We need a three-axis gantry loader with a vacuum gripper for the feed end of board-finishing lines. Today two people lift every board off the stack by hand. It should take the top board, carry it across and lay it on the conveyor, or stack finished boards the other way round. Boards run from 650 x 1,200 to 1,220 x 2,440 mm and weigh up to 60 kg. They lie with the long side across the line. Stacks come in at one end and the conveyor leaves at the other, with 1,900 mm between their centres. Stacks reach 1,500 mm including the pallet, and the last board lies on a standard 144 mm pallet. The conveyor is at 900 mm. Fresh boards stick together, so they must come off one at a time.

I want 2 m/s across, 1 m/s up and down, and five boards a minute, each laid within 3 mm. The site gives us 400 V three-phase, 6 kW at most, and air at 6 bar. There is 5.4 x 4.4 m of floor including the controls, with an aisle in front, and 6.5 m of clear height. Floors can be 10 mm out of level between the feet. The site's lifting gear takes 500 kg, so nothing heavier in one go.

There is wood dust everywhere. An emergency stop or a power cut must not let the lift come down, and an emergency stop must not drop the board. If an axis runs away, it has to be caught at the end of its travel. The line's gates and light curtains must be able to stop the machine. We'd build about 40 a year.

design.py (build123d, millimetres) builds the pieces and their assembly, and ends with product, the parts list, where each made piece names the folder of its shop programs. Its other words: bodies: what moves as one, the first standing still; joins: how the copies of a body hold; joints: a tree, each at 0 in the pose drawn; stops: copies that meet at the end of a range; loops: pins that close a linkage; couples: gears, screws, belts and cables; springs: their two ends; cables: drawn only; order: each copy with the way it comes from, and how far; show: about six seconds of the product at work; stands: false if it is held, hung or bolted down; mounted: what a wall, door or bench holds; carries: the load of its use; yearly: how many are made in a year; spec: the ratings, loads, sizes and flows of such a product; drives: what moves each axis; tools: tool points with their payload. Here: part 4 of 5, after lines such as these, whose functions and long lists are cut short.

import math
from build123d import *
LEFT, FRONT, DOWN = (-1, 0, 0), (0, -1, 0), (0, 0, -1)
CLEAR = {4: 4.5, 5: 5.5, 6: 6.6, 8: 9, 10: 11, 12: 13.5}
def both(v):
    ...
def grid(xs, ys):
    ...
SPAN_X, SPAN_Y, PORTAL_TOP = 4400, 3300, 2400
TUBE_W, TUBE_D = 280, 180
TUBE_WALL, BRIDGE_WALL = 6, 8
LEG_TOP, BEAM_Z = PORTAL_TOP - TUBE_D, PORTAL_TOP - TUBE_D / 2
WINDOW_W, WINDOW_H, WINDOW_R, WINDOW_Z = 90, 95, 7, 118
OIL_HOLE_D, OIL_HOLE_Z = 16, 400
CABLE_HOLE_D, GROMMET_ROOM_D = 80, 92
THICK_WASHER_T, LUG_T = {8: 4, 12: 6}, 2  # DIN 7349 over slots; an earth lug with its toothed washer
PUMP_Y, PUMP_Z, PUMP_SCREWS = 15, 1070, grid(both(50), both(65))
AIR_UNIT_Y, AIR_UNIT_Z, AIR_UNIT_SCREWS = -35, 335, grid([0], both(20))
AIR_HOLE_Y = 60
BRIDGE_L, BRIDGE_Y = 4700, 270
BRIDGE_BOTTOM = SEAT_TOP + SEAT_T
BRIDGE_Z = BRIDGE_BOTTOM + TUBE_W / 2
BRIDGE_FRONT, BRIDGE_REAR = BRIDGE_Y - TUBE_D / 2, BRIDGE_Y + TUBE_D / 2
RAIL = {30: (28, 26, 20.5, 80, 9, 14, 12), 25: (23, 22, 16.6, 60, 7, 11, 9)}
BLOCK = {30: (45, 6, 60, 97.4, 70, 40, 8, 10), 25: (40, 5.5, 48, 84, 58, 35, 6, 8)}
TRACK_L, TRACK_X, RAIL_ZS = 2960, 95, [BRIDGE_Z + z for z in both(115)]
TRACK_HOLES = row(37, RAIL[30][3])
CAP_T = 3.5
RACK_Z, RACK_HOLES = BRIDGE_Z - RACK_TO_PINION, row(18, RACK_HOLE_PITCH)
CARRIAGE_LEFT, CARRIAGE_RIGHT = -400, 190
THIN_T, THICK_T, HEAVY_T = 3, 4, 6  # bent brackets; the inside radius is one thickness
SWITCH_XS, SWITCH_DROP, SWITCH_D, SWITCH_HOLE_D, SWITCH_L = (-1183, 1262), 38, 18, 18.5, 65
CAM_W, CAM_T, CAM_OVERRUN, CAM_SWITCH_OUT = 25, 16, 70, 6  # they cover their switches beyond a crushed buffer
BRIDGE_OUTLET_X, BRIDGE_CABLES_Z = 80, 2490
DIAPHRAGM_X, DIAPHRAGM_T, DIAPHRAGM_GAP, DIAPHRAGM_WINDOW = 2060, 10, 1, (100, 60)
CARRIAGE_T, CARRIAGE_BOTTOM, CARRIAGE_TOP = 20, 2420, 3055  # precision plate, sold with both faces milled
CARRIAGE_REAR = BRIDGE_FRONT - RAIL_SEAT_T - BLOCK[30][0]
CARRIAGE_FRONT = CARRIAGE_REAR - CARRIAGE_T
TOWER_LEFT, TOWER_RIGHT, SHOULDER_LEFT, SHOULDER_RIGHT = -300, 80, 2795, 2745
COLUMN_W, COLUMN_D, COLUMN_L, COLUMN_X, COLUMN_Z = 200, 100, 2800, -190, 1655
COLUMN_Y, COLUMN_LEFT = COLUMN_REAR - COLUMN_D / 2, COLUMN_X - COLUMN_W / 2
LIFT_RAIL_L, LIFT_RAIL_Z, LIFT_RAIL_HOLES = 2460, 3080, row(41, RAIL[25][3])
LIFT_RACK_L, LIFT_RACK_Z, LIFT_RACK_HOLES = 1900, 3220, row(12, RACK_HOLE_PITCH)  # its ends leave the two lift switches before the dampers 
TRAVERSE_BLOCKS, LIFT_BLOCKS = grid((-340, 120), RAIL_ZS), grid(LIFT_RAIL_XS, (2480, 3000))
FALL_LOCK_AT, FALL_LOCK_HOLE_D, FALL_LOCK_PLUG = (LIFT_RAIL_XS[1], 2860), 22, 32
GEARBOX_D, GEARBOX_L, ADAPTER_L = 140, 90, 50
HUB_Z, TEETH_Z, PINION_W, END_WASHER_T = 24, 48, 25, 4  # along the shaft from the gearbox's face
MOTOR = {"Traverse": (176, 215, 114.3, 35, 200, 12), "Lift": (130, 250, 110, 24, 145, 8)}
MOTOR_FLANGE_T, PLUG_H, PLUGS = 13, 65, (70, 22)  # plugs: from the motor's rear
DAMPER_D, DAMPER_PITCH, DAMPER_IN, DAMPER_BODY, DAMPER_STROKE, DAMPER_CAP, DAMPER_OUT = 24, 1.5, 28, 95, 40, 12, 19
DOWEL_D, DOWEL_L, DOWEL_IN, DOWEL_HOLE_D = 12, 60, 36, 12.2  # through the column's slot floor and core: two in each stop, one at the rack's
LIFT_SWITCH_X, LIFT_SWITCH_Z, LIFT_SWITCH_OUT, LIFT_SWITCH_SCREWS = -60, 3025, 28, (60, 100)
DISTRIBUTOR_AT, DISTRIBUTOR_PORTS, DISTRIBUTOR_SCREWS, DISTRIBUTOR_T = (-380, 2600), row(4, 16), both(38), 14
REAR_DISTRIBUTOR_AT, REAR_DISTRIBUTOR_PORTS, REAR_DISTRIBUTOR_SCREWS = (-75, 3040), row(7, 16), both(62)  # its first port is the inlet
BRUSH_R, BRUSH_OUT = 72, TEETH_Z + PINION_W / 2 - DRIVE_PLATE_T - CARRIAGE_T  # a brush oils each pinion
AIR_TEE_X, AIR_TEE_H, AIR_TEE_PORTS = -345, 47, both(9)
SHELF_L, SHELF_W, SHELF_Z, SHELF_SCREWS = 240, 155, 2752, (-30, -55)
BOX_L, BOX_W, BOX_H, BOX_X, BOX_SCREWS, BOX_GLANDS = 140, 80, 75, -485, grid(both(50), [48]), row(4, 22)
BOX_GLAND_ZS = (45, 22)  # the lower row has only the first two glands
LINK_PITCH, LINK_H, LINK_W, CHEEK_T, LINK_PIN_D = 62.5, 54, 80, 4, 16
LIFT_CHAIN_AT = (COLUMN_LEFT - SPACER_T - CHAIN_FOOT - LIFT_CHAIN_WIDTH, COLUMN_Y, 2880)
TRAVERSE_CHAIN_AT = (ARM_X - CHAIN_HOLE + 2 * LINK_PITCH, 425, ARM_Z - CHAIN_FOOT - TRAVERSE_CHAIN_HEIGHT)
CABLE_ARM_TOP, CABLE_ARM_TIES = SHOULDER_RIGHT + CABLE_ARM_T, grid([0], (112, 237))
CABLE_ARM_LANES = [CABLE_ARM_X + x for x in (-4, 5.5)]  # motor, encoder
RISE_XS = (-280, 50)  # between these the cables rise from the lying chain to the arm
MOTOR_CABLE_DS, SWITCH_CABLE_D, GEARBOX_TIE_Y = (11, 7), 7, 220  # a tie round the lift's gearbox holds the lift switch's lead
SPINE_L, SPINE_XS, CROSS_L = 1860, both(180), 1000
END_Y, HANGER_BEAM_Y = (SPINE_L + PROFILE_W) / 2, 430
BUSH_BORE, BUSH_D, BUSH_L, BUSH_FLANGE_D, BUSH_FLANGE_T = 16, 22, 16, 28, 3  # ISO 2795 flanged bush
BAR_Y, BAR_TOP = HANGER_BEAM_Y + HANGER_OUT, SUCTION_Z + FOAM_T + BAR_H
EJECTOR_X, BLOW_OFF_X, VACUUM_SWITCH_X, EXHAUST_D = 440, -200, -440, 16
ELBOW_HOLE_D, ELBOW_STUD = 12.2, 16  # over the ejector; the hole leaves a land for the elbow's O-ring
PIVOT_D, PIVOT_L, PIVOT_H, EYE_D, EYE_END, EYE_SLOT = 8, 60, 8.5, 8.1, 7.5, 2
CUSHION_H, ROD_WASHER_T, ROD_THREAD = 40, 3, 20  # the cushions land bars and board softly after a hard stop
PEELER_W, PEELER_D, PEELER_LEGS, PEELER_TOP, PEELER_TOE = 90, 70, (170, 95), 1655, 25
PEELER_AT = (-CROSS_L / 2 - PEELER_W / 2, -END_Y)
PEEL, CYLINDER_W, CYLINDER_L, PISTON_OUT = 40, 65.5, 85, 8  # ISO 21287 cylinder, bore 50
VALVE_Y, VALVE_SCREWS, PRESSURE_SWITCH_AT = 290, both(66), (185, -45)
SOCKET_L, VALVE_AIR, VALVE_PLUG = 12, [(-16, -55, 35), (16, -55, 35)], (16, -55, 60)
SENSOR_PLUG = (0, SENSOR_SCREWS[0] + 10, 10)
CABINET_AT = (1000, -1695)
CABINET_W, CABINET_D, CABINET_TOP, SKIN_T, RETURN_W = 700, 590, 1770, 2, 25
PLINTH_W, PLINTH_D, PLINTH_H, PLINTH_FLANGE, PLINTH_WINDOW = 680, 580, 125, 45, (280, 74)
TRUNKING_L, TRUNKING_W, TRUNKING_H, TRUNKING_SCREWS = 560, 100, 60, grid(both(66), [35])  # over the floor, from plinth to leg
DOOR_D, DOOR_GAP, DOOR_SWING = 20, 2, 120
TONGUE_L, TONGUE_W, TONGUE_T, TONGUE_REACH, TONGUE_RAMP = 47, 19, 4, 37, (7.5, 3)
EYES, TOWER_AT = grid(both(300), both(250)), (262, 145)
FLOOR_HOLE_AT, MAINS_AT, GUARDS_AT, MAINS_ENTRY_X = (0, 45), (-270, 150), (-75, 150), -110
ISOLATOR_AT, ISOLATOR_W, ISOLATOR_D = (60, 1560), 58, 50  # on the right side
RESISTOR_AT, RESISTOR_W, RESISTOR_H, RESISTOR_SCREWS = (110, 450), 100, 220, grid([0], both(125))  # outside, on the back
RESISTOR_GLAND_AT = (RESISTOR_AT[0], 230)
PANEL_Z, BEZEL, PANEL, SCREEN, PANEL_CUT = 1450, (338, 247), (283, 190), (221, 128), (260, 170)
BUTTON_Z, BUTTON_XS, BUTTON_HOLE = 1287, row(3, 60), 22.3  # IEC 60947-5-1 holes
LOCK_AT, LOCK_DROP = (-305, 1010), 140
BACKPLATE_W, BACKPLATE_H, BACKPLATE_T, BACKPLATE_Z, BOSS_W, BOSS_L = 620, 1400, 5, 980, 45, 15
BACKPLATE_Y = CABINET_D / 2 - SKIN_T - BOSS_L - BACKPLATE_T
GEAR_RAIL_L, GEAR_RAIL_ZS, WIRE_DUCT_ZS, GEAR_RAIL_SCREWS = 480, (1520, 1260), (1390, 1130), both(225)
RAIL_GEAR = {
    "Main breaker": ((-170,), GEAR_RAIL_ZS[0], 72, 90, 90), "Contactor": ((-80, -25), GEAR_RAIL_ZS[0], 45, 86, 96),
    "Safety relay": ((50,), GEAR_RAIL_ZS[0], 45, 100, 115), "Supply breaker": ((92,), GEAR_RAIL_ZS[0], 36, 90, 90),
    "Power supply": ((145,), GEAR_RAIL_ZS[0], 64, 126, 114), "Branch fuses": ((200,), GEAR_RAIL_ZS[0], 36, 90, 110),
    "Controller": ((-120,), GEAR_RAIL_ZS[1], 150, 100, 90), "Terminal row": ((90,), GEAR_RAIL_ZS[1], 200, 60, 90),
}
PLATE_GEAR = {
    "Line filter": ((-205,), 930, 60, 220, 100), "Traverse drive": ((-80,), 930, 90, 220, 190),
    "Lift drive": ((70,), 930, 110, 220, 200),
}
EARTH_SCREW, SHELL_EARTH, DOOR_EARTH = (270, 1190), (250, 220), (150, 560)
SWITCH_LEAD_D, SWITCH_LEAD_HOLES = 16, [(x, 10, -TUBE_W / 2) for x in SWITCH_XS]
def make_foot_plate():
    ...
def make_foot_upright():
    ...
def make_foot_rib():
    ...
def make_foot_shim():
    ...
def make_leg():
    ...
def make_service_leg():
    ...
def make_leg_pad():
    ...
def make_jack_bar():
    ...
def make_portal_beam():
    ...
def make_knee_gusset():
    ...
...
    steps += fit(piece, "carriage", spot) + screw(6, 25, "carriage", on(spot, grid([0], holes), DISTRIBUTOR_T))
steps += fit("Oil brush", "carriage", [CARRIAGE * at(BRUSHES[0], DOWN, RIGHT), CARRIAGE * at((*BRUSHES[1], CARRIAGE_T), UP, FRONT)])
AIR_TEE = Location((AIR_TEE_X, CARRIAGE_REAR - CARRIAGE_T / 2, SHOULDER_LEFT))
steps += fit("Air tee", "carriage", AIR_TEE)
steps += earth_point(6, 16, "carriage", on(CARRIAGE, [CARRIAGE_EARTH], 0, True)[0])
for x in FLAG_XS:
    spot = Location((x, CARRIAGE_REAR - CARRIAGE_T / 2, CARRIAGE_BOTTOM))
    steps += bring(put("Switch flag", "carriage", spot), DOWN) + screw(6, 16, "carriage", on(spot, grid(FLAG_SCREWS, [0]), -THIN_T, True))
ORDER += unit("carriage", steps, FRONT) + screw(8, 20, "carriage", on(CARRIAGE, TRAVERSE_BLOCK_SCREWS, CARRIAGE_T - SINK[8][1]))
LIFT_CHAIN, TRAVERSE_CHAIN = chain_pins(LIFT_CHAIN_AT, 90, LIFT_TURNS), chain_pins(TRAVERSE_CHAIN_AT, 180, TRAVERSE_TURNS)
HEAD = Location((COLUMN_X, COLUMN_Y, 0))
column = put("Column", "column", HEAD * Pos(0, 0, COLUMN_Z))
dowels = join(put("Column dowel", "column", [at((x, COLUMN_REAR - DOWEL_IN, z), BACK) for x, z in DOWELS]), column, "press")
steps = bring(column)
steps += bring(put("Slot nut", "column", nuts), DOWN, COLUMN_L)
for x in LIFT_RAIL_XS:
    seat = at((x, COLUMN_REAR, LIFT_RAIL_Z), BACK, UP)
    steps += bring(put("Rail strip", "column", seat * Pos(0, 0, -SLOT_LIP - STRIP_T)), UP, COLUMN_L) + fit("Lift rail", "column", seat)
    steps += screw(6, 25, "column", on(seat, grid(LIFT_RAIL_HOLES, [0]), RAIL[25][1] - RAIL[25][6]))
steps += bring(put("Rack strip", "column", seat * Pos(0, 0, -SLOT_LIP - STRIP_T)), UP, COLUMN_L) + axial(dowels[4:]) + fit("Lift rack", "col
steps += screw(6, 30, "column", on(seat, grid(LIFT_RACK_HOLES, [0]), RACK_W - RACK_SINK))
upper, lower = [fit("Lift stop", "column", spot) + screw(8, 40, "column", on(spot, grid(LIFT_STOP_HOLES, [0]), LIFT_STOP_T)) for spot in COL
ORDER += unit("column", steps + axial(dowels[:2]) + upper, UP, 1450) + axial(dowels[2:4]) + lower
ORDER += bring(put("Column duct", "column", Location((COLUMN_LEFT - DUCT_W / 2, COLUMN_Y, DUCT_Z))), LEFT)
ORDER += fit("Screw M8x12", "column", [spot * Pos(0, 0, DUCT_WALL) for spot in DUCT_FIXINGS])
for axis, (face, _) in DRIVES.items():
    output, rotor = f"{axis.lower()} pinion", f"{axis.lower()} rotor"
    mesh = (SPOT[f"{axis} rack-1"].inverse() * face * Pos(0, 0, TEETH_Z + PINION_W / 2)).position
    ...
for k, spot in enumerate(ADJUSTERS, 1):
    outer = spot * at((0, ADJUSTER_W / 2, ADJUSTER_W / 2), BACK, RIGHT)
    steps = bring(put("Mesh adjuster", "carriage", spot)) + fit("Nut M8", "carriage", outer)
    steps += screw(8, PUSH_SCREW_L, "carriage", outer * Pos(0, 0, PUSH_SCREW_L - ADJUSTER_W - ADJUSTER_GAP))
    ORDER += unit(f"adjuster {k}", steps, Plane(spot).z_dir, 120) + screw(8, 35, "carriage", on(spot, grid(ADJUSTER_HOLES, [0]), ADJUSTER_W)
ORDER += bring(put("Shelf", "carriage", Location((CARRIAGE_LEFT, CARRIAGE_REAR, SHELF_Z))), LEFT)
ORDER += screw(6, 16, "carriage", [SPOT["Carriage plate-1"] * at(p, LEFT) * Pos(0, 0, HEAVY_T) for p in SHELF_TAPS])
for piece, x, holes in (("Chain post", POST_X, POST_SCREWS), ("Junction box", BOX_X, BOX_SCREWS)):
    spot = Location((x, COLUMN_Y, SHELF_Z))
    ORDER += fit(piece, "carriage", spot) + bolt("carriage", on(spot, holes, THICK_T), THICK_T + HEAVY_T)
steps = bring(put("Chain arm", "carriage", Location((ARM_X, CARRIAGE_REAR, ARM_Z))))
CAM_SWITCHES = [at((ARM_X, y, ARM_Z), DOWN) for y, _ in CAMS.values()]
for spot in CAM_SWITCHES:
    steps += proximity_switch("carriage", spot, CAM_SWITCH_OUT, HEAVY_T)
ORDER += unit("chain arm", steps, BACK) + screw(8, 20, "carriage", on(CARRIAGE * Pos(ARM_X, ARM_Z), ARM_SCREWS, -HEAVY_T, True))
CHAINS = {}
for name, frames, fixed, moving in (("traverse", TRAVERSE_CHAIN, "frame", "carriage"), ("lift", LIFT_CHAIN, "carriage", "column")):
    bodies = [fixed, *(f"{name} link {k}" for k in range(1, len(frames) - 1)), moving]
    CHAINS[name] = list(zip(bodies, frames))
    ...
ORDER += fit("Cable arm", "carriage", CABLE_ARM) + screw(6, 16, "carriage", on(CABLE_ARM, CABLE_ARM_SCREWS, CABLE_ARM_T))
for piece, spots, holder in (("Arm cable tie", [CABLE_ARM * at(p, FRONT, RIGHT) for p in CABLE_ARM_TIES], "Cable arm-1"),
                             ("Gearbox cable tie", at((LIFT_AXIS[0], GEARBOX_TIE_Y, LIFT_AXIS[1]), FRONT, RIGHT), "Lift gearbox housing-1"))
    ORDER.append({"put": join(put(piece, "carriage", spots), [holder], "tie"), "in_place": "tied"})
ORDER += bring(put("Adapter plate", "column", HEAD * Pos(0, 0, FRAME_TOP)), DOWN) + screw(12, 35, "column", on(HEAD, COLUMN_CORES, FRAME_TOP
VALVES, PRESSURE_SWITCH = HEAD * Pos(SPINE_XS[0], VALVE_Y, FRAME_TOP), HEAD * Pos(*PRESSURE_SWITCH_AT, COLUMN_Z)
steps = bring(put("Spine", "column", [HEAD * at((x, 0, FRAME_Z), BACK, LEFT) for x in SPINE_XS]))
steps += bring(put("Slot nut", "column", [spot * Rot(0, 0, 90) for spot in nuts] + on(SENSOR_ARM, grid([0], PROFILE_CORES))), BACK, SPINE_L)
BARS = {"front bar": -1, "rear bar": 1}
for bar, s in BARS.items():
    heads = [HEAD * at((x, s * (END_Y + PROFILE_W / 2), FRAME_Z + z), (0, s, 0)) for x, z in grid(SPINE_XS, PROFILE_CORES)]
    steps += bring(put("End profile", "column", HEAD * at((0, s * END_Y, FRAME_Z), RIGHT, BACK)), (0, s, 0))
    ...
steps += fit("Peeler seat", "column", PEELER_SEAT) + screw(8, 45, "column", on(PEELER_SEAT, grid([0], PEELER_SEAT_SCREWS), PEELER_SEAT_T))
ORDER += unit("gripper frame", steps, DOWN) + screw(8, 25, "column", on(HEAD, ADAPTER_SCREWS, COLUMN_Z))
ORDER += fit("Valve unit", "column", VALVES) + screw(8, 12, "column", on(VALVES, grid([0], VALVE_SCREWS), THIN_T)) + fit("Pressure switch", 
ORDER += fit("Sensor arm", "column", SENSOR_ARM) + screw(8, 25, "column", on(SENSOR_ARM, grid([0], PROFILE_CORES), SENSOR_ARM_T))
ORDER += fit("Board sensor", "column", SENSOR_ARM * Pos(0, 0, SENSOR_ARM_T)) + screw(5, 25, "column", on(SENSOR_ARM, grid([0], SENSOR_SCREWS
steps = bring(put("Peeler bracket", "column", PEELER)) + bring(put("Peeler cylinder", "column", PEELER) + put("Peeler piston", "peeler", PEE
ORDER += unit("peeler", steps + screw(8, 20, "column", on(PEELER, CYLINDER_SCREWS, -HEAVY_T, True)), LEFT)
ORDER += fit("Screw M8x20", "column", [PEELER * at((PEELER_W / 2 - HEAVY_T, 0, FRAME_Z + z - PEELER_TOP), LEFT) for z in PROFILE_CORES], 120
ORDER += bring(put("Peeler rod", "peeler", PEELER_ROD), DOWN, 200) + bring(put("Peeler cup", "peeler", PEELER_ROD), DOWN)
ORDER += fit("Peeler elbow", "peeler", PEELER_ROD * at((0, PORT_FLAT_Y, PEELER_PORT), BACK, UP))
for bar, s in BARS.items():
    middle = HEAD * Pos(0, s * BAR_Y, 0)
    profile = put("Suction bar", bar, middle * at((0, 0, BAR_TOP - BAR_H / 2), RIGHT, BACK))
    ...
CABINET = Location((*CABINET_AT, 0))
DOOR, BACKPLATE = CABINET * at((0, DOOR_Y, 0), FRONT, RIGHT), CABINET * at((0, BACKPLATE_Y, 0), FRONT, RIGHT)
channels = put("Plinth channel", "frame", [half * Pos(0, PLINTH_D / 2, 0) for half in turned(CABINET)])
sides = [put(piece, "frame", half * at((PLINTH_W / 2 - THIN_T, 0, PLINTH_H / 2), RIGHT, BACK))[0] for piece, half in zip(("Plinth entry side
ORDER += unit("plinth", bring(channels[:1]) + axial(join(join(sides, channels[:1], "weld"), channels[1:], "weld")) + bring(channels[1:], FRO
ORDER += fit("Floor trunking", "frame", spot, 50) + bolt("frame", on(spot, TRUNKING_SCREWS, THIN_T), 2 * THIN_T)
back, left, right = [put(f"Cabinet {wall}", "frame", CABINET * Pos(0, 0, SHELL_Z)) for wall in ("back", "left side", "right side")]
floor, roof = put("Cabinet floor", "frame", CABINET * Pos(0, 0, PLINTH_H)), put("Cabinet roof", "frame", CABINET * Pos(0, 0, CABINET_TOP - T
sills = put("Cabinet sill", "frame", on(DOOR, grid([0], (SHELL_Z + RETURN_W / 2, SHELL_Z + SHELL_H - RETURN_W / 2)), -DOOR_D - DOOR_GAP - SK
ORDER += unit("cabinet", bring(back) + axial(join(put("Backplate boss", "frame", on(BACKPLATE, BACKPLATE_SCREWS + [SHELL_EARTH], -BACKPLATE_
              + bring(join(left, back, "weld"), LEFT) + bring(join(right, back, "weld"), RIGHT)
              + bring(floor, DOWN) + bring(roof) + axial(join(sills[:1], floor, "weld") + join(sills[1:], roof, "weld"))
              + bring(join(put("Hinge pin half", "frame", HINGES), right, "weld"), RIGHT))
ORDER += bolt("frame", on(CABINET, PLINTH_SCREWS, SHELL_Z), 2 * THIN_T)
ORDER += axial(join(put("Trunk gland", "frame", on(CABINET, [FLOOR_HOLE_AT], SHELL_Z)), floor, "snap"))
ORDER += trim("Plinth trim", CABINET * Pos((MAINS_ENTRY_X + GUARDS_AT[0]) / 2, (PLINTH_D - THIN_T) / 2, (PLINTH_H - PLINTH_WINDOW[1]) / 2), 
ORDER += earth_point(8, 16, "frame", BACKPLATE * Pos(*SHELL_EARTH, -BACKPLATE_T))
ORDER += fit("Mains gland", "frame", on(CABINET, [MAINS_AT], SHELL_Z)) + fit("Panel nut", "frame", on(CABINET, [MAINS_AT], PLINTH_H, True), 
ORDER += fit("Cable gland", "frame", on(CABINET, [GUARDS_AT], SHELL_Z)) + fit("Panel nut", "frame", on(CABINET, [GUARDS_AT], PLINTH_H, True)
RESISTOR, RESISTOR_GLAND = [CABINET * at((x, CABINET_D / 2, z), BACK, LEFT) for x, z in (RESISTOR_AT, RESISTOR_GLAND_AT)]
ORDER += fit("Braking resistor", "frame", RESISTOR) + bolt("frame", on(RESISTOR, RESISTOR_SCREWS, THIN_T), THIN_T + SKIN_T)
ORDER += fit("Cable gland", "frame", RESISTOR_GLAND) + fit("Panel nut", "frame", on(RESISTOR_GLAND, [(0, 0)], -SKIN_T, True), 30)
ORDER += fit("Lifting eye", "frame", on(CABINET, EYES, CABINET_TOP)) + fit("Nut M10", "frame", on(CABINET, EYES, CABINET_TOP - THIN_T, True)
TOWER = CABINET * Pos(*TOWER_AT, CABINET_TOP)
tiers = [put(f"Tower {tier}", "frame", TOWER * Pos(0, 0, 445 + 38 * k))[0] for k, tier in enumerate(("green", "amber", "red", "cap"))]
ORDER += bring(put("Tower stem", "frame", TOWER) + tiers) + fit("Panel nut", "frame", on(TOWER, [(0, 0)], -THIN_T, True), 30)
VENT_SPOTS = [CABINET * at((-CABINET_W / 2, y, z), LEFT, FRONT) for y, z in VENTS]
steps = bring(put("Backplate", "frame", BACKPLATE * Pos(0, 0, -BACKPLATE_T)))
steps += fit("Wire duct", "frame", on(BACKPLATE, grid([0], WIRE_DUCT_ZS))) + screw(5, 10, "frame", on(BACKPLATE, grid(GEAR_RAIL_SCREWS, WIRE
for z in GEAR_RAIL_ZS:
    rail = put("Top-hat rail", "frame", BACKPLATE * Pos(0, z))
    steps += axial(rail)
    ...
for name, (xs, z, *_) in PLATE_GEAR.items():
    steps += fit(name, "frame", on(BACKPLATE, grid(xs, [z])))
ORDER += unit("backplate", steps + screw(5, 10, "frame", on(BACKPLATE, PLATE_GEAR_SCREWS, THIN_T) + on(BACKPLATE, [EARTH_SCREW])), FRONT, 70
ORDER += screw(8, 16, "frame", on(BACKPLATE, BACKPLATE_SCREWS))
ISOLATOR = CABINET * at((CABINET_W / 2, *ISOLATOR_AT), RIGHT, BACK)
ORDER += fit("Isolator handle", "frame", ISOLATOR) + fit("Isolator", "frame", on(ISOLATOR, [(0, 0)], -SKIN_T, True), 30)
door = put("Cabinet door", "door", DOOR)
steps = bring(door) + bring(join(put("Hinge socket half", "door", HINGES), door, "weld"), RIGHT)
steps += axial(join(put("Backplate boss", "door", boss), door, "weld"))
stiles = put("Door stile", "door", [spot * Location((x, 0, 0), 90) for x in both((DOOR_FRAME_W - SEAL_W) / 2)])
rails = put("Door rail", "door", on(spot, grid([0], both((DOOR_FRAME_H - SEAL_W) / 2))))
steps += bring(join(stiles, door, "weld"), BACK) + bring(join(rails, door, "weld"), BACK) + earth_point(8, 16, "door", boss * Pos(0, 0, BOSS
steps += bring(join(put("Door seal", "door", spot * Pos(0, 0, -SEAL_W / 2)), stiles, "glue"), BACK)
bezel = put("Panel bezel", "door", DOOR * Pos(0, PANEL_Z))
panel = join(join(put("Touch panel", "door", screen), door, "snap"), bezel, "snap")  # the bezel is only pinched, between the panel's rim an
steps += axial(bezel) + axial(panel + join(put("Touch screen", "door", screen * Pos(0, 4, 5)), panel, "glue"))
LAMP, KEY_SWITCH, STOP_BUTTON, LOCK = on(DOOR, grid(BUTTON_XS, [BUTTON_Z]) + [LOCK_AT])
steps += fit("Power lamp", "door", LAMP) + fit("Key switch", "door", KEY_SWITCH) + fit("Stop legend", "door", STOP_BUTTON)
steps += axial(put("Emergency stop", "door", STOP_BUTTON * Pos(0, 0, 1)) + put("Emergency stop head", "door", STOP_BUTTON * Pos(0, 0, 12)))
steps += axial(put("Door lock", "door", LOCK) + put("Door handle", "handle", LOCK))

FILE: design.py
steps += fit("Panel nut", "door", on(DOOR, grid(BUTTON_XS, [BUTTON_Z]) + [LOCK_AT], -SKIN_T, True), 120) + screw(5, 10, "door", on(LOCK, [(0, -LOCK_DROP)], -SKIN_T, True))
tongue = LOCK * Pos(0, 0, -DOOR_D - DOOR_GAP - SKIN_T)
ORDER += unit("door", steps, path=[[0, 0, 30], [0, -200, 0]])
reach = VENT_SPOTS[-1].position - tongue.position  # the tongue is fitted with the door open
ORDER += [{"put": names, "path": [[0, reach.Y, 0], [0, 0, reach.Z], [-200, 0, 0]]}
          for names in (put("Door tongue", "handle", tongue), put("Screw M6x10", "handle", on(tongue, [(0, 0)], -TONGUE_T, True)))]
ORDER += axial(join(put("Filter fan", "frame", VENT_SPOTS[0]) + put("Inlet filter", "frame", VENT_SPOTS[1:]), left, "snap"))


# ================================================================ cables and tubes
def point(frame, *local):
    return (frame * Pos(*local)).position


def route(body, corners, radius):
    """Points and directions along straight runs with round bends."""
    corners = [Vector(c) for c in corners]
    ways = [(b - a).normalized() for a, b in zip(corners, corners[1:])]
    marks = [(corners[0], ways[0])]
    for corner, before, after in zip(corners[1:], ways, ways[1:]):
        reach = radius * math.tan(math.radians(before.get_angle(after)) / 2)
        marks += [(corner - before * reach, before), (corner + after * reach, after)]
    marks.append((corners[-1], ways[-1]))
    return [[body, list(p), list(way)] for k, (p, way) in enumerate(marks) if k == 0 or (p - marks[k - 1][0]).length > 1]


def beside(corners, offset):
    """The corners of a run that keeps its place in a bundle."""
    corners, offset = [Vector(c) for c in corners], Vector(offset)
    ways = [(b - a).normalized() for a, b in zip(corners, corners[1:])]
    out = [corners[0] + offset]
    for corner, before, after in zip(corners[1:], ways, ways[1:]):
        lead = offset.dot(after) / (1 + before.dot(after))
        out.append(corner + offset - before * lead)
        offset -= (before + after) * lead
    return out + [corners[-1] + offset]


def through_chain(name, across, outward):
    return [[body, list(point(frame, LINK_PITCH / 2, across, outward)), list(Plane(frame).x_dir)] for body, frame in CHAINS[name]]


def terminal(name, across=0, side=-1, depth=78, copy=0):
    """A terminal under (-1) or on top of (1) a unit, in the backplate's coordinates."""
    xs, z, _, h, _ = {**RAIL_GEAR, **PLATE_GEAR}[name]
    return xs[copy] + across, z + side * h / 2, depth


CABLES, GLAND_HOLES, LEG_GLAND_HOLES, BEND_R = [], [], [], 40
BLACK, ORANGE, GREY, OIL, EARTH = "black rubber", "#f0501e plastic", "grey plastic", "#d2bf8e plastic", "#7db82a plastic"


def cable(d, finish, *parts):
    CABLES.append({"d": d, "finish": finish, "through": [mark for part in parts for mark in part]})


# The trunk, from the lying chain back through bridge, portal beam and leg, and by the floor trunking into the cabinet, where it plugs in
LEG_X, LEG_Y, (CHAIN_X, CHAIN_Y, CHAIN_Z) = SPAN_X / 2, -SPAN_Y / 2, TRAVERSE_CHAIN_AT
CABINET_X, RISER_Y, BEHIND = CABINET_AT[0], CABINET_AT[1] + FLOOR_HOLE_AT[1], CABINET_AT[1] + CABINET_D / 2 + 90
TRUNK = [(CHAIN_X + 10, CHAIN_Y, CHAIN_Z), (-190, CHAIN_Y, CHAIN_Z), (-60, CHAIN_Y, BRIDGE_Z), (BRIDGE_OUTLET_X, CHAIN_Y, BRIDGE_Z), (BRIDGE_OUTLET_X, BRIDGE_Y, BRIDGE_Z),
         (250, BRIDGE_Y, BRIDGE_Z), (450, BRIDGE_Y, BRIDGE_CABLES_Z), (LEG_X, BRIDGE_Y, BRIDGE_CABLES_Z), (LEG_X, BRIDGE_Y, BEAM_Z), (LEG_X, LEG_Y, BEAM_Z), (LEG_X, LEG_Y, WINDOW_Z),
         (2020, LEG_Y, WINDOW_Z), (1925, LEG_Y, TRUNKING_H / 2), (CABINET_X, RISER_Y, TRUNKING_H / 2), (CABINET_X, RISER_Y, 300)]
IN_LEG, IN_BRIDGE, OUTLET = 10, 7, 4  # corners of the trunk at which other lines join it


def trunk(across, outward, d=0):
    """The corners of one lane; a line of diameter d gets its hole in the leg's gland."""
    corners = beside(TRUNK, (0, across, -outward))
    if d:
        LEG_GLAND_HOLES.append(((corners[IN_LEG].X - LEG_X, corners[IN_LEG].Y - LEG_Y), d))
    return corners


def trunk_cable(d, finish, source, corners, *onward):
    """From a terminal through its own hole in the trunk gland, and back along the given corners."""
    GLAND_HOLES.append((tuple(corners[-1] - SPOT["Trunk gland-1"].position)[:2], d))
    x, z, depth = source
    front = max(depth, 130)
    start = [(x, z, depth), (x, z - 45, depth), (x, z - 45, 225), (x, 620, 225)] if z > WIRE_DUCT_ZS[1] else [(x, z, front), (x, 620, front)]
    cable(d, finish, route("frame", [point(BACKPLATE, *p) for p in start] + corners[::-1], min(BEND_R, 4 * d)), *onward)


def on_carriage(across, outward, x, corners, radius=BEND_R):
    """From the lying chain's moving end straight on to x, and on by the given corners."""
    end = point(TRAVERSE_CHAIN[-1], LINK_PITCH + 10, across, outward)
    return through_chain("traverse", across, outward) + route("carriage", [end, (x, end.Y, end.Z), *corners], radius)


# Supply rails
#   400 V 3~, 16 A: mains gland, lockable isolator, breaker, line filter, two contactors in series, both servo drives.
#   24 V, 10 A: the power supply, behind a 4 A breaker of its own. All that it feeds passes the branch fuses: controller and panel 2 A,
#     safety relay 1 A, brakes 3 A, fan 1 A, fall lock 1 A, valves 1 A, sensors 1 A (their thinnest core, 0.14 mm2, bears 2 A).
# Loads and their cables
#   Traverse motor, 4.5 A, 13.5 A peak: traverse drive, 4 x 1.5 mm2. Lift motor, 8 A, 9.8 A peak by the drive's own limit: lift drive, 4 x 2.5 mm2.
#   Brakes, closed by springs, 24 V 1 A each: their drive's brake output, two cores of the motor cable. Encoders: a cable each to their drive.
#   Braking resistor: the lift drive's chopper, on the DC link that both drives share.
#   Reference switches under the bridge, which check the encoder as a flag passes: a lead each to the terminal row.
#   Slow-down and limit switch, both lift switches, fall lock, valves and gripper sensors: 25 cores to the junction box.
#   On a slow-down cam the axis must keep under its braking ramp; if it doesn't, or meets a limit cam or lift switch, the safety relay trips.
#   Emergency stop, two channels: safety relay, which has the axes braked, then drops contactors and enable; the vacuum stays on.
#   The line's gate switches, light curtains and conveyor signals: 18 cores through a gland of their own to the terminal row, and on to relay and controller.
#   Tower, lamp and key switch: controller. Fan: its branch fuse.
for axis, lanes in (("Traverse", (-20, -7)), ("Lift", (7, 20))):
    flange, length = MOTOR[axis][:2]
    for across, back, d, k in zip(lanes, PLUGS, MOTOR_CABLE_DS, (0, 1)):
        plug = point(SPOT[f"{axis} motor-1"], 0, flange / 2 + PLUG_H, back - length)
        y = CHAIN_Y + across
        if axis == "Traverse":
            x, z, lane, lying = RISE_XS[0], plug.Z + 58 + 12 * k, CABLE_ARM_LANES[k], CABLE_ARM_TOP + d / 2
            corners = [(RISE_XS[1], y, lying), (lane, y, lying), (lane, 85, lying), (lane, 0, z), (plug.X, plug.Y, z), plug]
        else:
            x = 135 + 14 * k
            corners = [(x, plug.Y, plug.Z), plug]
        trunk_cable(d, BLACK, terminal(f"{axis} drive", 30 * k - 15), trunk(across, -8, d), on_carriage(across, -8, x, corners))
BOX = Location((BOX_X, COLUMN_Y, SHELF_Z + BOX_GLAND_ZS[0]))
trunk_cable(9, GREY, terminal("Terminal row", 60), trunk(-4, 8, 9),
            on_carriage(-4, 8, -225, [(-225, CHAIN_Y - 4, BOX.position.Z), (-225, 240, BOX.position.Z), point(BOX, BOX_GLANDS[0], 227, 0), point(BOX, BOX_GLANDS[0], 55, 0)], 30))
for spot, x in zip(CAM_SWITCHES, BOX_GLANDS[1::-1]):
    plug, gland = point(spot, 0, 0, CAM_SWITCH_OUT - SWITCH_L), point(BOX, x, 55, BOX_GLAND_ZS[1] - BOX_GLAND_ZS[0])
    cable(5, BLACK, route("carriage", [plug, plug + (0, 0, 36), (plug.X - 105, plug.Y - 30, gland.Z), (gland.X, CARRIAGE_FRONT, gland.Z), gland], 20))
for x, across, k in zip(SWITCH_XS, (20, 0), (0, 1)):
    z, run = BRIDGE_BOTTOM - SWITCH_DROP, trunk(across, 8 + 12 * k, 5)[IN_BRIDGE:]
    y = BRIDGE_Y + SWITCH_LEAD_HOLES[k][1]
    trunk_cable(5, BLACK, terminal("Terminal row", 76 + 12 * k), [(x, BRIDGE_FRONT + SWITCH_L - 42, z), (x, y, z), (x, y, run[0].Z), *run])
y, z = CARRIAGE_FRONT - LIFT_SWITCH_OUT, CABLE_ARM_TOP + max(MOTOR_CABLE_DS) + SWITCH_CABLE_D / 2
tied = point(SPOT["Gearbox cable tie-1"], 0, -(GEARBOX_D + SWITCH_CABLE_D) / 2, 0)
cable(SWITCH_CABLE_D, BLACK, route("carriage", [(LIFT_SWITCH_X + SWITCH_L - 37, y, LIFT_SWITCH_Z), (62, y, LIFT_SWITCH_Z), (195, y, z), (195, tied.Y - 30, z), tied - (0, 30, 0), tied + (0, 30, 0),
                                                (-200, 200, tied.Z), point(BOX, BOX_GLANDS[1], 187, 0), point(BOX, BOX_GLANDS[1], 55, 0)], 25))
plug, turn = point(SPOT["Fall lock-1"], 0, 0, BLOCK[25][0] + FALL_LOCK_PLUG), point(BOX, BOX_GLANDS[2], 165, 0)
cable(5, GREY, route("carriage", [plug, (plug.X, turn.Y, plug.Z), (plug.X - 100, turn.Y, turn.Z), turn, point(BOX, BOX_GLANDS[2], 55, 0)], 20))
plug, turn = point(SPOT["Proximity switch-4"], 0, 0, -SWITCH_L), point(BOX, BOX_GLANDS[3], 155, 0)
cable(5, BLACK, route("carriage", [plug, plug + (0, 22, 0), (plug.X - 60, turn.Y, turn.Z), turn, point(BOX, BOX_GLANDS[3], 55, 0)], 20))

# Oil: from the hand pump into the leg, through the rear distributor to the front one, and from the two to all eight blocks and both pinions
run = trunk(8, 8, 6)[:IN_LEG]
inlet, *OUTLETS = [point(REAR_DISTRIBUTOR, 0, y, 24) for y in REAR_DISTRIBUTOR_PORTS]
cable(6, OIL, route("frame", [point(PUMP, 54, -45, 35), point(PUMP, 80, -45, 35), point(PUMP, 75, -130, 40)], 20),
      [["frame", [LEG_X - 260, LEG_Y, 620], DOWN]],
      route("frame", [(LEG_X - TUBE_W / 2 - 10, LEG_Y, OIL_HOLE_Z), (LEG_X - 90, LEG_Y, OIL_HOLE_Z), (run[-1].X, run[-1].Y, OIL_HOLE_Z), *run[::-1]], BEND_R),
      on_carriage(8, 8, -245, [(-245, CHAIN_Y + 8, 2820), (-245, 200, 2820), (-245, 200, inlet.Z), (inlet.X, 200, inlet.Z), inlet], 20))
start, end = point(REAR_DISTRIBUTOR, 0, REAR_DISTRIBUTOR_SCREWS[0] - 8, 7), point(DISTRIBUTOR, 0, DISTRIBUTOR_SCREWS[1] + 8, 7)
x, z = TOWER_LEFT + 15, SHOULDER_LEFT + 22
cable(6, OIL, route("carriage", [start, (x, start.Y, start.Z), (x, start.Y + 8, z), (end.X, start.Y + 8, z), (end.X, end.Y, z), end], 20))
for outlet, (x, z), s in zip(DISTRIBUTOR_PORTS[::3], TRAVERSE_BLOCKS, both(1)):
    start, y = point(DISTRIBUTOR, 0, outlet, 24), CARRIAGE_REAR + 10
    z -= 22 * (s > 0)
    cable(4, OIL, route("carriage", [start, start + (0, -14, 0), (-420, start.Y - 14, z - 10 * s), (-420, y, z), (x - BLOCK[30][3] / 2, y, z)], 12))
for outlet, (x, z), s in zip(DISTRIBUTOR_PORTS[1:3], LIFT_BLOCKS, both(1)):
    start, y = point(DISTRIBUTOR, 0, outlet, 24), CARRIAGE_FRONT - 8
    cable(4, OIL, route("carriage", [start, start + (0, -14, 0), start + (40, -14, 0), (x - 35, y, start.Z), (x, y, start.Z), (x, y, z - s * BLOCK[25][3] / 2)], 12))
brushes = [point(spot, -SOCKET_L, 0, BRUSH_OUT) for spot in PLACES["Oil brush"]]
low, high = [Vector(x, CARRIAGE_FRONT - 8, z + BLOCK[25][3] / 2) for x, z in LIFT_BLOCKS[2:]]
y, z = low.Y, CARRIAGE_TOP + 20
for start, corners in zip(OUTLETS, ([(high.X, y, z), high], [(-133, y, z), (-133, y, low.Z + 70), low + (0, 0, 30), low],
                                    [(-80, y, z), (-80, y, 2990), brushes[1] + (0, 0, 18), brushes[1]])):  # over the plate's top edge
    cable(4, OIL, route("carriage", [start, start + (0, 14, 0), (start.X, start.Y + 14, z), *corners], 12))
low, high = [Vector(x + BLOCK[30][3] / 2, CARRIAGE_REAR + 10, z) for x, z in TRAVERSE_BLOCKS[2:]]
x, y, z = CARRIAGE_RIGHT + 20, low.Y, CARRIAGE_BOTTOM + 6
for k, corners in enumerate(([(30, 161, 2775), (30, y, 2730), (-50, y, 2680), (-50, y, z), (x, y, z), (x, y, low.Z), low],
                             [(45, 169, 2775), (45, y, 2730), (45, y, 2665), brushes[0] + (-26, 0, 50), brushes[0] - (26, 0, 0), brushes[0]],
                             [(175, y, SHOULDER_RIGHT), (x, y, high.Z + 25), (x, y, high.Z), high])):  # down the plate's rear
    start = OUTLETS[-1 - k]
    turn = start + (0, 14 + 8 * k, 0)
    cable(4, OIL, route("carriage", [start, turn, (30 + 15 * k, turn.Y, turn.Z), *corners], 12))

# Air and gripper signals: the site's air enters the regulator's free port; on through shut-off valve and lying chain to the tee,
# and from there in two hoses through the upright chain and down the column's duct to the valve unit
run, x, foot = trunk(-20, 8, 12)[:IN_LEG], LIFT_CHAIN_AT[0], COLUMN_LEFT - 30
inlet = point(AIR_TEE, 0, 18 + SOCKET_L, AIR_TEE_H)
cable(12, ORANGE, route("frame", [point(SHUT_OFF, 36 + SOCKET_L, 0, 0), point(AIR_UNIT, AIR_HOLE_Y - AIR_UNIT_Y, 0, 80), (run[-1].X, LEG_Y + AIR_HOLE_Y, AIR_UNIT_Z),
                                  (run[-1].X, run[-1].Y, PUMP_Z), *run[::-1]], BEND_R),
      on_carriage(-20, 8, -268, [(-268, CHAIN_Y - 20, inlet.Z), inlet + (0, 70, 0), inlet]))
for port, across, entry, (aside, ahead) in zip(AIR_TEE_PORTS, (-20, -6), VALVE_AIR, ((66, 0), (34, 160))):
    start, end, y = point(AIR_TEE, -10 - SOCKET_L, port, AIR_TEE_H), point(VALVES, *entry) - (0, SOCKET_L, 0), COLUMN_Y + across
    cable(10, ORANGE, route("carriage", [start, start - (40, 0, 0), (x + 80, y, start.Z), (x, y, start.Z), (x, y, 2890)], 32), through_chain("lift", across, 0),
          route("column", [(foot, y, 2380), (foot, y, end.Z), (foot - aside, y + ahead, end.Z), end], 31))
cable(8, BLACK, route("carriage", [point(BOX, -BOX_L / 2 - 15, 15, 0), (x, COLUMN_Y + 15, BOX.position.Z), (x, COLUMN_Y + 15, 2890)], 26), through_chain("lift", 15, 0),
      route("column", [(foot, COLUMN_Y + 15, 2380), (foot, COLUMN_Y + 15, 1700), *(point(VALVES, *VALVE_PLUG) - (0, out, 0) for out in (70, SOCKET_L))], 30))


def on_head(body, corners, radius):
    return route(body, [point(HEAD, *c) for c in corners], radius)


SIDE, TUBE_Z = SPINE_XS[0] - 25, BAR_TOP + 20  # the valve unit's left face; the height of the bars' elbows

for (bar, s), port in zip(BARS.items(), (250, 335)):  # to each bar: blow-off, air for the ejector, and the vacuum switch's lead
    y = 318 + 10 * s
    drop = [(SIDE + 85, 220, 1600), (SIDE + 85, -260, 1600), (SIDE + 95, -310, 1540)] if s < 0 else [(SIDE + 95, y, 1540)]
    cable(8, ORANGE, on_head("column", [(SIDE + 50, y, 1652), (SIDE + 85, y, 1652), *drop], 25),
          on_head(bar, [(-80, s * (BAR_Y - 70), 1440), (-100, s * BAR_Y, TUBE_Z), (BLOW_OFF_X + 24, s * BAR_Y, TUBE_Z)], 30))
    y = s * (BAR_Y - 21)
    drop = [(SIDE - 30, 180, 1585), (SIDE - 30, -60, 1585), (SIDE - 100, -100, 1540)] if s < 0 else [(SIDE - 70, port, 1560)]
    cable(8, ORANGE, on_head("column", [(SIDE, port, 1655), (SIDE - 30, port, 1655), *drop], 25),
          on_head(bar, [(-365, s * 355, 1420), (-350, y, TUBE_Z + 6), (330, y, TUBE_Z + 6), (385, s * BAR_Y, TUBE_Z), (EJECTOR_X - 24, s * BAR_Y, TUBE_Z)], 30))
    drop = [(SIDE - 16, 200, 1570), (SIDE - 16, -300, 1570), (SIDE - 70, -330, 1550)] if s < 0 else [(SIDE - 70, port - 12 * s, 1560)]
    cable(3, GREY, on_head("column", [(SIDE, port - 12 * s, 1648), (SIDE - 16, port - 12 * s, 1648), *drop], 12),
          on_head(bar, [(-390, s * 360, 1420), (-390, s * BAR_Y, TUBE_Z - 4), (VACUUM_SWITCH_X + 8, s * BAR_Y, TUBE_Z - 4)], 20))
for k, height in enumerate((14, CYLINDER_L - 14, None)):
    port, x, z = 275 + 12 * k, SIDE - 22, 1632 - 10 * k
    run = [(SIDE, port, 1680 - 5 * k), (x, port, 1680 - 5 * k), (x, 170, z), (x, 30 - END_Y, z), (-440, 30 - END_Y, z)]
    if height:
        z = PEELER_TOP + height
        cable(6, ORANGE, on_head("column", [*run, (-500, 60 - END_Y, 1632 - 10 * k), (-625, 60 - END_Y, 1632 - 10 * k), (-625, -END_Y, z), (PEELER_AT[0] - CYLINDER_W / 2 - 14, -END_Y, z)], 20))
    else:
        mouth = point(SPOT["Peeler elbow-1"], 12, 0, 10)
        cable(4, GREY, on_head("column", [*run[:-1], (-420, 30 - END_Y, z), (-420, 30 - END_Y, 1540)], 20), route("peeler", [mouth + (0, 0, 15), mouth], 20))
plug = point(SPOT["Board sensor-1"], *SENSOR_PLUG) - HEAD.position + (0, 0, SOCKET_L)
cable(4, GREY, on_head("column", [(SIDE, 312, 1700), (SIDE - 80, 312, 1700), (SIDE - 80, 300, 1600), (plug.X, plug.Y, 1520), plug], 40))
x, y = PRESSURE_SWITCH_AT
cable(4, GREY, on_head("column", [(SIDE + 50, 270, COLUMN_Z + 40), (x, 270, COLUMN_Z + 40), (x, y + 16 + SOCKET_L, COLUMN_Z + 40)], 20))
cable(6, ORANGE, on_head("column", [(SIDE + 50, 250, COLUMN_Z + 25), (125, 250, COLUMN_Z + 25), (125, y, COLUMN_Z + 25), (x - 16 - SOCKET_L, y, COLUMN_Z + 25)], 25))


def into_duct(source, lane):
    """From a terminal into the nearest duct, in one of its lanes."""
    x, z, depth = source
    level, deep = min(WIRE_DUCT_ZS, key=lambda duct: abs(duct - z)) + 9 * (lane % 5 - 2), 14 + 8 * (lane // 5)
    return [(x, z, depth), (x, level, depth), (x, level, deep)]


# Wiring of the backplate
WIRES = [
    (terminal("Main breaker"), terminal("Line filter", -15, 1)), (terminal("Line filter", 15, 1), terminal("Contactor", -14)),
    (terminal("Contactor"), terminal("Contactor", -14, copy=1)), (terminal("Contactor", copy=1), terminal("Traverse drive", -25, 1)),
    (terminal("Traverse drive", 25, 1), terminal("Lift drive", -35, 1)), (terminal("Main breaker", 22), terminal("Supply breaker", -9)),
    (terminal("Supply breaker", 9), terminal("Power supply", -22)), (terminal("Power supply", 8), terminal("Branch fuses", -12)),
    (terminal("Branch fuses"), terminal("Controller", -50, 1)), (terminal("Branch fuses", -8, depth=98), terminal("Safety relay", 0, depth=60)),
    (terminal("Branch fuses", 8, depth=98), terminal("Terminal row", 22, 1)), (terminal("Safety relay", -16), terminal("Contactor", 14)),
    (terminal("Safety relay", -6), terminal("Contactor", 14, copy=1)), (terminal("Safety relay", 6), terminal("Controller", -20, 1)),
    (terminal("Controller", 50), terminal("Terminal row", -60)), (terminal("Controller", -10), terminal("Traverse drive", 0, 1)),
    (terminal("Traverse drive", 12, 1), terminal("Lift drive", -20, 1)), (terminal("Terminal row", -76), terminal("Lift drive", 0, 1)),
    (terminal("Terminal row", 48, 1), terminal("Safety relay", 0, depth=100)), (terminal("Safety relay", -12, depth=100), terminal("Traverse drive", -12, 1)),
    (terminal("Safety relay", 12, depth=100), terminal("Lift drive", 20, 1)),
]
for lane, (a, b) in enumerate(WIRES):
    out, back = into_duct(a, lane), into_duct(b, lane)
    x = -265 - 9 * (lane % 5)
    riser = [] if out[-1][1] == back[-1][1] else [(x, *out[-1][1:]), (x, *back[-1][1:])]
    cable(6, BLACK if lane < 7 else "blue plastic", route("frame", [point(BACKPLATE, *p) for p in out + riser + back[::-1]], 19))


def from_site(x, gland, corners):
    """Over the floor behind the cabinet, through the plinth's window and up through a gland."""
    x, gland = CABINET_X + x, point(CABINET, *gland, PLINTH_H / 2)
    turn = [(x, gland.Y, gland.Z)] if x != gland.X else []
    return route("frame", [(x, BEHIND + 250, 6), (x, BEHIND + 100, 6), (x, BEHIND - 40, gland.Z), *turn, gland, *corners], BEND_R)


# Mains to the isolator and on to the breaker; the line's guards to the terminal row; the lift drive to its resistor
line, load = [point(ISOLATOR, x, ISOLATOR_W / 2, -SKIN_T - ISOLATOR_D / 2) for x in both(15)]
cable(12, BLACK, from_site(MAINS_ENTRY_X, MAINS_AT, [point(CABINET, *MAINS_AT, line.Z + 110), line + (0, 0, 110), line]))
end = point(BACKPLATE, *terminal("Main breaker", -22, 1))
cable(12, BLACK, route("frame", [load, load + (0, 0, 60), (end.X, end.Y, load.Z + 60), end], BEND_R))
x, z, depth = terminal("Terminal row", -35)
front = BACKPLATE_Y - GUARDS_AT[1]
cable(12, GREY, from_site(GUARDS_AT[0], GUARDS_AT, [point(BACKPLATE, *p) for p in ((GUARDS_AT[0], 300, front), (-150, 600, front), (-150, 1100, front), (x, 1100, front), (x, z, depth))]))
start, end = point(BACKPLATE, *terminal("Lift drive", 40)), point(RESISTOR, 0, -RESISTOR_H / 2, 78)
cable(12, BLACK, route("frame", [start, (start.X, start.Y, RESISTOR_GLAND_AT[1]), (end.X, end.Y, RESISTOR_GLAND_AT[1]), end], BEND_R))


def from_earth_terminal(across, depth, corners):
    x, z, _ = terminal("Terminal row", across)
    return route("frame", [point(BACKPLATE, *p) for p in [(x, z, depth), (x, EARTH_SCREW[1], depth), *corners]], 14)


# Earth: the mains' core to the terminal row, and from there a lead each to backplate, shell, door, leg, bridge and carriage
level, depth = EARTH_SCREW[1], BACKPLATE_Y - MAINS_AT[1]
cable(4, EARTH, from_earth_terminal(-92, 78, [(MAINS_AT[0], level, depth), (MAINS_AT[0], level - 60, depth)]))
cable(4, EARTH, from_earth_terminal(30, 40, [(*EARTH_SCREW, 40), (*EARTH_SCREW, 5)]))
x, z, lug = SHELL_EARTH[0], SHELL_EARTH[1] + 8, LUG_T - BACKPLATE_T
cable(4, EARTH, from_earth_terminal(22, 70, [(x, level, 70), (x, z + 70, 70), (x, z + 30, lug), (x, z, lug)]))
x, z, lug = DOOR_EARTH[0] + 8, DOOR_EARTH[1], -SKIN_T - BOSS_L - LUG_T
cable(4, EARTH, from_earth_terminal(14, 80, [(270, level, 80), (270, level, 390), (270, level - 100, 390)]),
      route("door", [point(DOOR, *p) for p in ((270, z + 100, -75), (270, z, -75), (x + 40, z, lug), (x, z, lug))], 14))
run, lug = trunk(12, 20)[IN_LEG + 1:], SPOT["Earth lug M6-2"].position - (LUG_T, 6, 0)
trunk_cable(4, EARTH, terminal("Terminal row", 40), [lug, lug - (0, 22, 0), lug - (40, 22, 0), (LEG_X - 40, run[0].Y, run[0].Z), *run])
run, lug = trunk(-12, 20, 4)[OUTLET:], SPOT["Earth lug M6-1"].position + (-6, LUG_T, 0)
trunk_cable(4, EARTH, terminal("Terminal row", 48), [lug, lug - (25, 0, 0), lug + (-55, 25, 0), (run[0].X, lug.Y + 25, run[0].Z), *run])
lane, lug = (14, 12), SPOT["Earth lug M6-3"].position + (6, LUG_T, 0)
trunk_cable(4, EARTH, terminal("Terminal row", -10), trunk(*lane, 4), on_carriage(*lane, lug.X + 30, [(lug.X + 30, CHAIN_Y + lane[0], lug.Z), lug + (30, 0, 0), lug], 16))

# Fan, tower and door
out = into_duct(terminal("Branch fuses", 12), len(WIRES))
fan = point(VENT_SPOTS[0], 0, -61, -60)
cable(5, BLACK, route("frame", [*(point(BACKPLATE, *p) for p in out + [(-250, *out[-1][1:])]), fan + (40, 0, 0), fan], 16))
out = into_duct(terminal("Controller", 20, 1), len(WIRES) + 1)
cable(5, BLACK, route("frame", [*(point(BACKPLATE, *p) for p in out + [(TOWER_AT[0], *out[-1][1:])]), point(TOWER, 0, 0, -120), point(TOWER, 0, 0, -16)], 16))
DOOR_LEADS = [(terminal("Controller", 35, 1), (0, PANEL_Z, -34)), (terminal("Controller", 50, 1), (BUTTON_XS[0], BUTTON_Z, -47)),
              (terminal("Controller", 65, 1), (BUTTON_XS[1], BUTTON_Z, -47)), (terminal("Safety relay", 16), (BUTTON_XS[2], BUTTON_Z, -46))]
for k, (source, (x, z, rear)) in enumerate(DOOR_LEADS):  # they hang in a long loop beside the hinges
    out, edge = into_duct(source, len(WIRES) + 2 + k), 280 + 8 * k
    cable(5, GREY, route("frame", [*(point(BACKPLATE, *p) for p in out + [(edge, *out[-1][1:])]), point(DOOR, edge, out[-1][1], -200), point(DOOR, edge, 1300, -200)], 16),
          route("door", [point(DOOR, *p) for p in ((edge, 800, -75), (edge, 700, -75), (edge - 90, 700, -75), (edge - 90, z, -75 - 7 * (3 - k)), (x, z, -75 - 7 * (3 - k)), (x, z, rear))], 20))


def copies(piece, shape):
    return [spot * shape for spot in PLACES[piece]]


if __name__ == "__main__":
    assembly = Compound(children=[
        *copies("Portal beam", make_portal_beam()),  # Portal beam
        *copies("Leg", make_leg()),  # Leg
        *copies("Foot plate", make_foot_plate()),  # Foot plate
        *copies("Knee gusset", make_knee_gusset()),  # Knee gusset
        *copies("Leg pad", make_leg_pad()),  # Leg pad
        *copies("Jack bar", make_jack_bar()),  # Jack bar
        *copies("Foot upright", make_foot_upright()),  # Foot upright
        *copies("Foot rib", make_foot_rib()),  # Foot rib
        *copies("Foot shim", make_foot_shim()),  # Foot shim
        *copies("Nut M16", make_nut(16, 24, 14.8)),  # Nut M16
        *copies("Jack screw", make_jack_screw()),  # Jack screw
        *copies("Thick washer M12", make_ring(13, 30, THICK_WASHER_T[12])),  # Thick washer M12
        *copies("Seat pad", make_seat_pad()),  # Seat pad
        *copies("Service leg", make_service_leg()),  # Service leg
        *copies("Beam grommet", make_grommet(CABLE_HOLE_D, TUBE_WALL)),  # Beam grommet
        *copies("Leg gland", make_split_gland(TUBE_WALL, LEG_GLAND_HOLES)),  # Leg gland
        *copies("Leg trim", make_edge_trim(TUBE_WALL)),  # Leg trim
        *copies("Bridge", make_bridge()),  # Bridge
        *copies("Bridge diaphragm", make_bridge_diaphragm()),  # Bridge diaphragm
        *copies("Bridge sole", make_bridge_sole()),  # Bridge sole
        *copies("Bridge pad", make_bridge_pad()),  # Bridge pad
        *copies("Rack seat", make_rack_seat()),  # Rack seat
        *copies("Rail seat", make_rail_seat()),  # Rail seat
        *copies("Short rail seat", make_short_rail_seat()),  # Short rail seat
        *copies("Slow-down cam", make_slow_down_cam()),  # Slow-down cam
        *copies("Limit cam", make_limit_cam()),  # Limit cam
        *copies("Bridge grommet", make_grommet(CABLE_HOLE_D, BRIDGE_WALL)),  # Bridge grommet
        *copies("Diaphragm trim", make_edge_trim(DIAPHRAGM_T)),  # Diaphragm trim
        *copies("Bracket toe", make_bracket_toe()),  # Bracket toe
        *copies("Bracket upright", make_bracket_upright()),  # Bracket upright
        *copies("Bracket rib", make_bracket_rib()),  # Bracket rib
        *copies("Traverse rail", make_rail(30, TRACK_L, TRACK_HOLES)),  # Traverse rail
        *copies("Rail cap", make_ring(0, RAIL[30][5], CAP_T)),  # Rail cap
        *copies("Traverse block", make_block(30)),  # Traverse block
        *copies("Traverse rack", make_rack(TRACK_L, RACK_HOLES)),  # Traverse rack
        *copies("Stop pad", make_stop_pad()),  # Stop pad
        *copies("End stop", make_end_stop()),  # End stop
        *copies("Stop rib", make_stop_rib()),  # Stop rib
        *copies("Traverse buffer", make_traverse_buffer()),  # Traverse buffer
        *copies("Switch bracket", make_switch_bracket()),  # Switch bracket
        *copies("Proximity switch", make_proximity_switch()),  # Proximity switch
        *copies("Switch nut", make_nut(SWITCH_D, 24, 4)),  # Switch nut
        *copies("Chain tray", make_chain_tray()),  # Chain tray
        *copies("Lead grommet", make_grommet(SWITCH_LEAD_D, BRIDGE_WALL)),  # Lead grommet
        *copies("Earth lug M6", make_ring(6.4, 12, LUG_T)),  # Earth lug M6
        *copies("Tube grommet", make_grommet(OIL_HOLE_D, TUBE_WALL)),  # Tube grommet
        *copies("Oil pump", make_oil_pump()),  # Oil pump
        *copies("Air regulator", make_air_unit()),  # Air regulator
        *copies("Air filter bowl", make_air_bowl()),  # Air filter bowl
        *copies("Air shut-off", make_air_shut_off()),  # Air shut-off
        *copies("Carriage plate", make_carriage_plate()),  # Carriage plate
        *copies("Lift block", make_block(25)),  # Lift block
        *copies("Fall lock", make_fall_lock()),  # Fall lock
        *copies("Lift stop", make_lift_stop()),  # Lift stop
        *copies("Damper holder", make_damper_holder()),  # Damper holder
        *copies("Lift buffer", make_lift_buffer()),  # Lift buffer
        *copies("Damper nut", make_nut(DAMPER_D, 30, 8)),  # Damper nut
        *copies("Striker", make_striker()),  # Striker
        *copies("Lift switch bracket", make_lift_switch_bracket()),  # Lift switch bracket

        *copies("Oil distributor", make_oil_distributor(DISTRIBUTOR_PORTS, DISTRIBUTOR_SCREWS)),  # Oil distributor
        *copies("Rear oil distributor", make_oil_distributor(REAR_DISTRIBUTOR_PORTS, REAR_DISTRIBUTOR_SCREWS)),  # Rear oil distributor
        *copies("Oil brush", make_oil_brush()),  # Oil brush
        *copies("Air tee", make_air_tee()),  # Air tee
        *copies("Switch flag", make_switch_flag()),  # Switch flag
        *copies("Column", make_column()),  # Column
        *copies("Column dowel", make_dowel(DOWEL_D, DOWEL_L)),  # Column dowel
        *copies("Slot nut", make_slot_nut()),  # Slot nut
        *copies("Rail strip", make_rail_strip()),  # Rail strip
        *copies("Lift rail", make_rail(25, LIFT_RAIL_L, LIFT_RAIL_HOLES)),  # Lift rail
        *copies("Rack strip", make_rack_strip()),  # Rack strip
        *copies("Lift rack", make_rack(LIFT_RACK_L, LIFT_RACK_HOLES)),  # Lift rack
        *copies("Column duct", make_column_duct()),  # Column duct
        *copies("Traverse gearbox input", make_gearbox_input("Traverse")),  # Traverse gearbox input
        *copies("Traverse gearbox housing", make_gearbox_housing()),  # Traverse gearbox housing
        *copies("Traverse gearbox adapter", make_gearbox_adapter("Traverse")),  # Traverse gearbox adapter
        *copies("Traverse gearbox output", make_gearbox_output()),  # Traverse gearbox output
        *copies("Drive plate", make_drive_plate()),  # Drive plate
        *copies("Pinion key", make_key()),  # Pinion key
        *copies("Pinion", make_pinion()),  # Pinion
        *copies("End washer", make_ring(CLEAR[10], 42, END_WASHER_T)),  # End washer
        *copies("Thick washer M8", make_ring(8.4, 21, THICK_WASHER_T[8])),  # Thick washer M8
        *copies("Traverse motor", make_motor_case("Traverse")),  # Traverse motor
        *copies("Traverse motor rotor", make_motor_rotor("Traverse")),  # Traverse motor rotor
        *copies("Lift gearbox input", make_gearbox_input("Lift")),  # Lift gearbox input
        *copies("Lift gearbox housing", make_gearbox_housing()),  # Lift gearbox housing
        *copies("Lift gearbox adapter", make_gearbox_adapter("Lift")),  # Lift gearbox adapter
        *copies("Lift gearbox output", make_gearbox_output()),  # Lift gearbox output
        *copies("Lift motor", make_motor_case("Lift")),  # Lift motor
        *copies("Lift motor rotor", make_motor_rotor("Lift")),  # Lift motor rotor
        *copies("Mesh adjuster", make_mesh_adjuster()),  # Mesh adjuster
        *copies("Nut M8", make_nut(8, 13, 6.8)),  # Nut M8
        *copies("Shelf", make_shelf()),  # Shelf
        *copies("Chain post", make_chain_post()),  # Chain post
        *copies("Lock nut M8", make_lock_nut(8, 13, 6.8, 9.2)),  # Lock nut M8
        *copies("Junction box", make_junction_box()),  # Junction box
        *copies("Chain arm", make_chain_arm()),  # Chain arm
        *copies("Chain fixed end", make_chain_end(True)),  # Chain fixed end
        *copies("Chain moving end", make_chain_end(False)),  # Chain moving end
        *copies("Chain link", make_chain_link()),  # Chain link
        *copies("Cable tie", make_cable_tie()),  # Cable tie
        *copies("Cable arm", make_cable_arm()),  # Cable arm
        *copies("Arm cable tie", make_arm_cable_tie()),  # Arm cable tie
        *copies("Gearbox cable tie", make_gearbox_cable_tie()),  # Gearbox cable tie
        *copies("Chain spacer", make_chain_spacer()),  # Chain spacer
        *copies("Adapter plate", make_adapter_plate()),  # Adapter plate
        *copies("Spine", make_spine()),  # Spine
        *copies("End profile", make_end_profile()),  # End profile
        *copies("Hanger beam", make_hanger_beam()),  # Hanger beam
        *copies("Hanger holder", make_hanger_holder()),  # Hanger holder
        *copies("Hanger flange", make_hanger_flange()),  # Hanger flange
        *copies("Hanger bush", make_bush()),  # Hanger bush
        *copies("Peeler seat", make_peeler_seat()),  # Peeler seat
        *copies("Valve unit", make_valve_unit()),  # Valve unit
        *copies("Pressure switch", make_pressure_switch()),  # Pressure switch
        *copies("Sensor arm", make_sensor_arm()),  # Sensor arm
        *copies("Board sensor", make_board_sensor()),  # Board sensor
        *copies("Peeler bracket", make_peeler_bracket()),  # Peeler bracket
        *copies("Peeler cylinder", make_cylinder_body()),  # Peeler cylinder
        *copies("Peeler piston", make_cylinder_piston()),  # Peeler piston
        *copies("Peeler rod", make_peeler_rod()),  # Peeler rod
        *copies("Peeler cup", make_peeler_cup()),  # Peeler cup
        *copies("Peeler elbow", make_elbow(5, 4, 4)),  # Peeler elbow
        *copies("Suction bar", make_suction_bar()),  # Suction bar
        *copies("Ejector", make_ejector()),  # Ejector
        *copies("Port valve", make_port_valve()),  # Port valve
        *copies("Bar elbow", make_elbow(12, ELBOW_STUD, 8)),  # Bar elbow
        *copies("Vacuum switch", make_stud_sensor(16, 24, 5, 4)),  # Vacuum switch
        *copies("Cap gasket", make_cap_gasket()),  # Cap gasket
        *copies("Bar cap", make_bar_cap()),  # Bar cap
        *copies("Exhaust cap", make_exhaust_cap()),  # Exhaust cap
        *copies("Foam pad", make_foam_pad()),  # Foam pad
        *copies("Hanger foot", make_hanger_foot()),  # Hanger foot
        *copies("Hanger rod", make_hanger_rod()),  # Hanger rod
        *copies("Slotted hanger rod", make_slotted_hanger_rod()),  # Slotted hanger rod
        *copies("Hanger pin", make_dowel(PIVOT_D, PIVOT_L)),  # Hanger pin
        *copies("Hanger spring", make_hanger_spring()),  # Hanger spring
        *copies("Hanger cushion", make_ring(BUSH_BORE + 0.5, BUSH_FLANGE_D, CUSHION_H)),  # Hanger cushion
        *copies("Rod washer", make_ring(CLEAR[8], 28, ROD_WASHER_T)),  # Rod washer
        *copies("Plinth channel", make_plinth_channel()),  # Plinth channel
        *copies("Plinth side", make_plinth_side()),  # Plinth side
        *copies("Plinth entry side", make_plinth_entry_side()),  # Plinth entry side
        *copies("Floor trunking", make_floor_trunking()),  # Floor trunking
        *copies("Cabinet back", make_cabinet_back()),  # Cabinet back
        *copies("Cabinet left side", make_cabinet_left_side()),  # Cabinet left side
        *copies("Cabinet right side", make_cabinet_right_side()),  # Cabinet right side
        *copies("Cabinet floor", make_cabinet_floor()),  # Cabinet floor
        *copies("Cabinet roof", make_cabinet_roof()),  # Cabinet roof
        *copies("Cabinet sill", make_cabinet_sill()),  # Cabinet sill
        *copies("Backplate boss", make_backplate_boss()),  # Backplate boss
        *copies("Hinge pin half", make_hinge_half(True)),  # Hinge pin half
        *copies("Trunk gland", make_split_gland(THIN_T, GLAND_HOLES)),  # Trunk gland
        *copies("Plinth trim", make_edge_trim(THIN_T)),  # Plinth trim
        *copies("Earth lug M8", make_ring(8.4, 16, LUG_T)),  # Earth lug M8
        *copies("Mains gland", make_gland()),  # Mains gland
        *copies("Cable gland", make_gland()),  # Cable gland
        *copies("Isolator handle", make_isolator_handle()),  # Isolator handle
        *copies("Isolator", make_isolator()),  # Isolator
        *copies("Panel nut", make_nut(22, 27, 5)),  # Panel nut
        *copies("Lifting eye", make_eye_bolt()),  # Lifting eye
        *copies("Nut M10", make_nut(10, 16, 8.4)),  # Nut M10
        *copies("Tower green", make_tower_tier(38)),  # Tower green
        *copies("Tower amber", make_tower_tier(38)),  # Tower amber
        *copies("Tower red", make_tower_tier(38)),  # Tower red
        *copies("Tower cap", make_tower_tier(36)),  # Tower cap
        *copies("Tower stem", make_tower_stem()),  # Tower stem
        *copies("Backplate", make_backplate()),  # Backplate
        *copies("Wire duct", make_wire_duct()),  # Wire duct
        *copies("Top-hat rail", make_gear_rail()),  # Top-hat rail
        *copies("Main breaker", make_rail_gear("Main breaker")),  # Main breaker
        *copies("Contactor", make_rail_gear("Contactor")),  # Contactor
        *copies("Safety relay", make_rail_gear("Safety relay")),  # Safety relay
        *copies("Power supply", make_rail_gear("Power supply")),  # Power supply
        *copies("Supply breaker", make_rail_gear("Supply breaker")),  # Supply breaker
        *copies("Branch fuses", make_rail_gear("Branch fuses")),  # Branch fuses
        *copies("Controller", make_rail_gear("Controller")),  # Controller
        *copies("Terminal row", make_rail_gear("Terminal row")),  # Terminal row
        *copies("Line filter", make_plate_gear("Line filter")),  # Line filter
        *copies("Traverse drive", make_plate_gear("Traverse drive")),  # Traverse drive
        *copies("Lift drive", make_plate_gear("Lift drive")),  # Lift drive
        *copies("Braking resistor", make_braking_resistor()),  # Braking resistor
        *copies("Cabinet door", make_cabinet_door()),  # Cabinet door
        *copies("Door stile", make_door_stile()),  # Door stile
        *copies("Door rail", make_door_rail()),  # Door rail
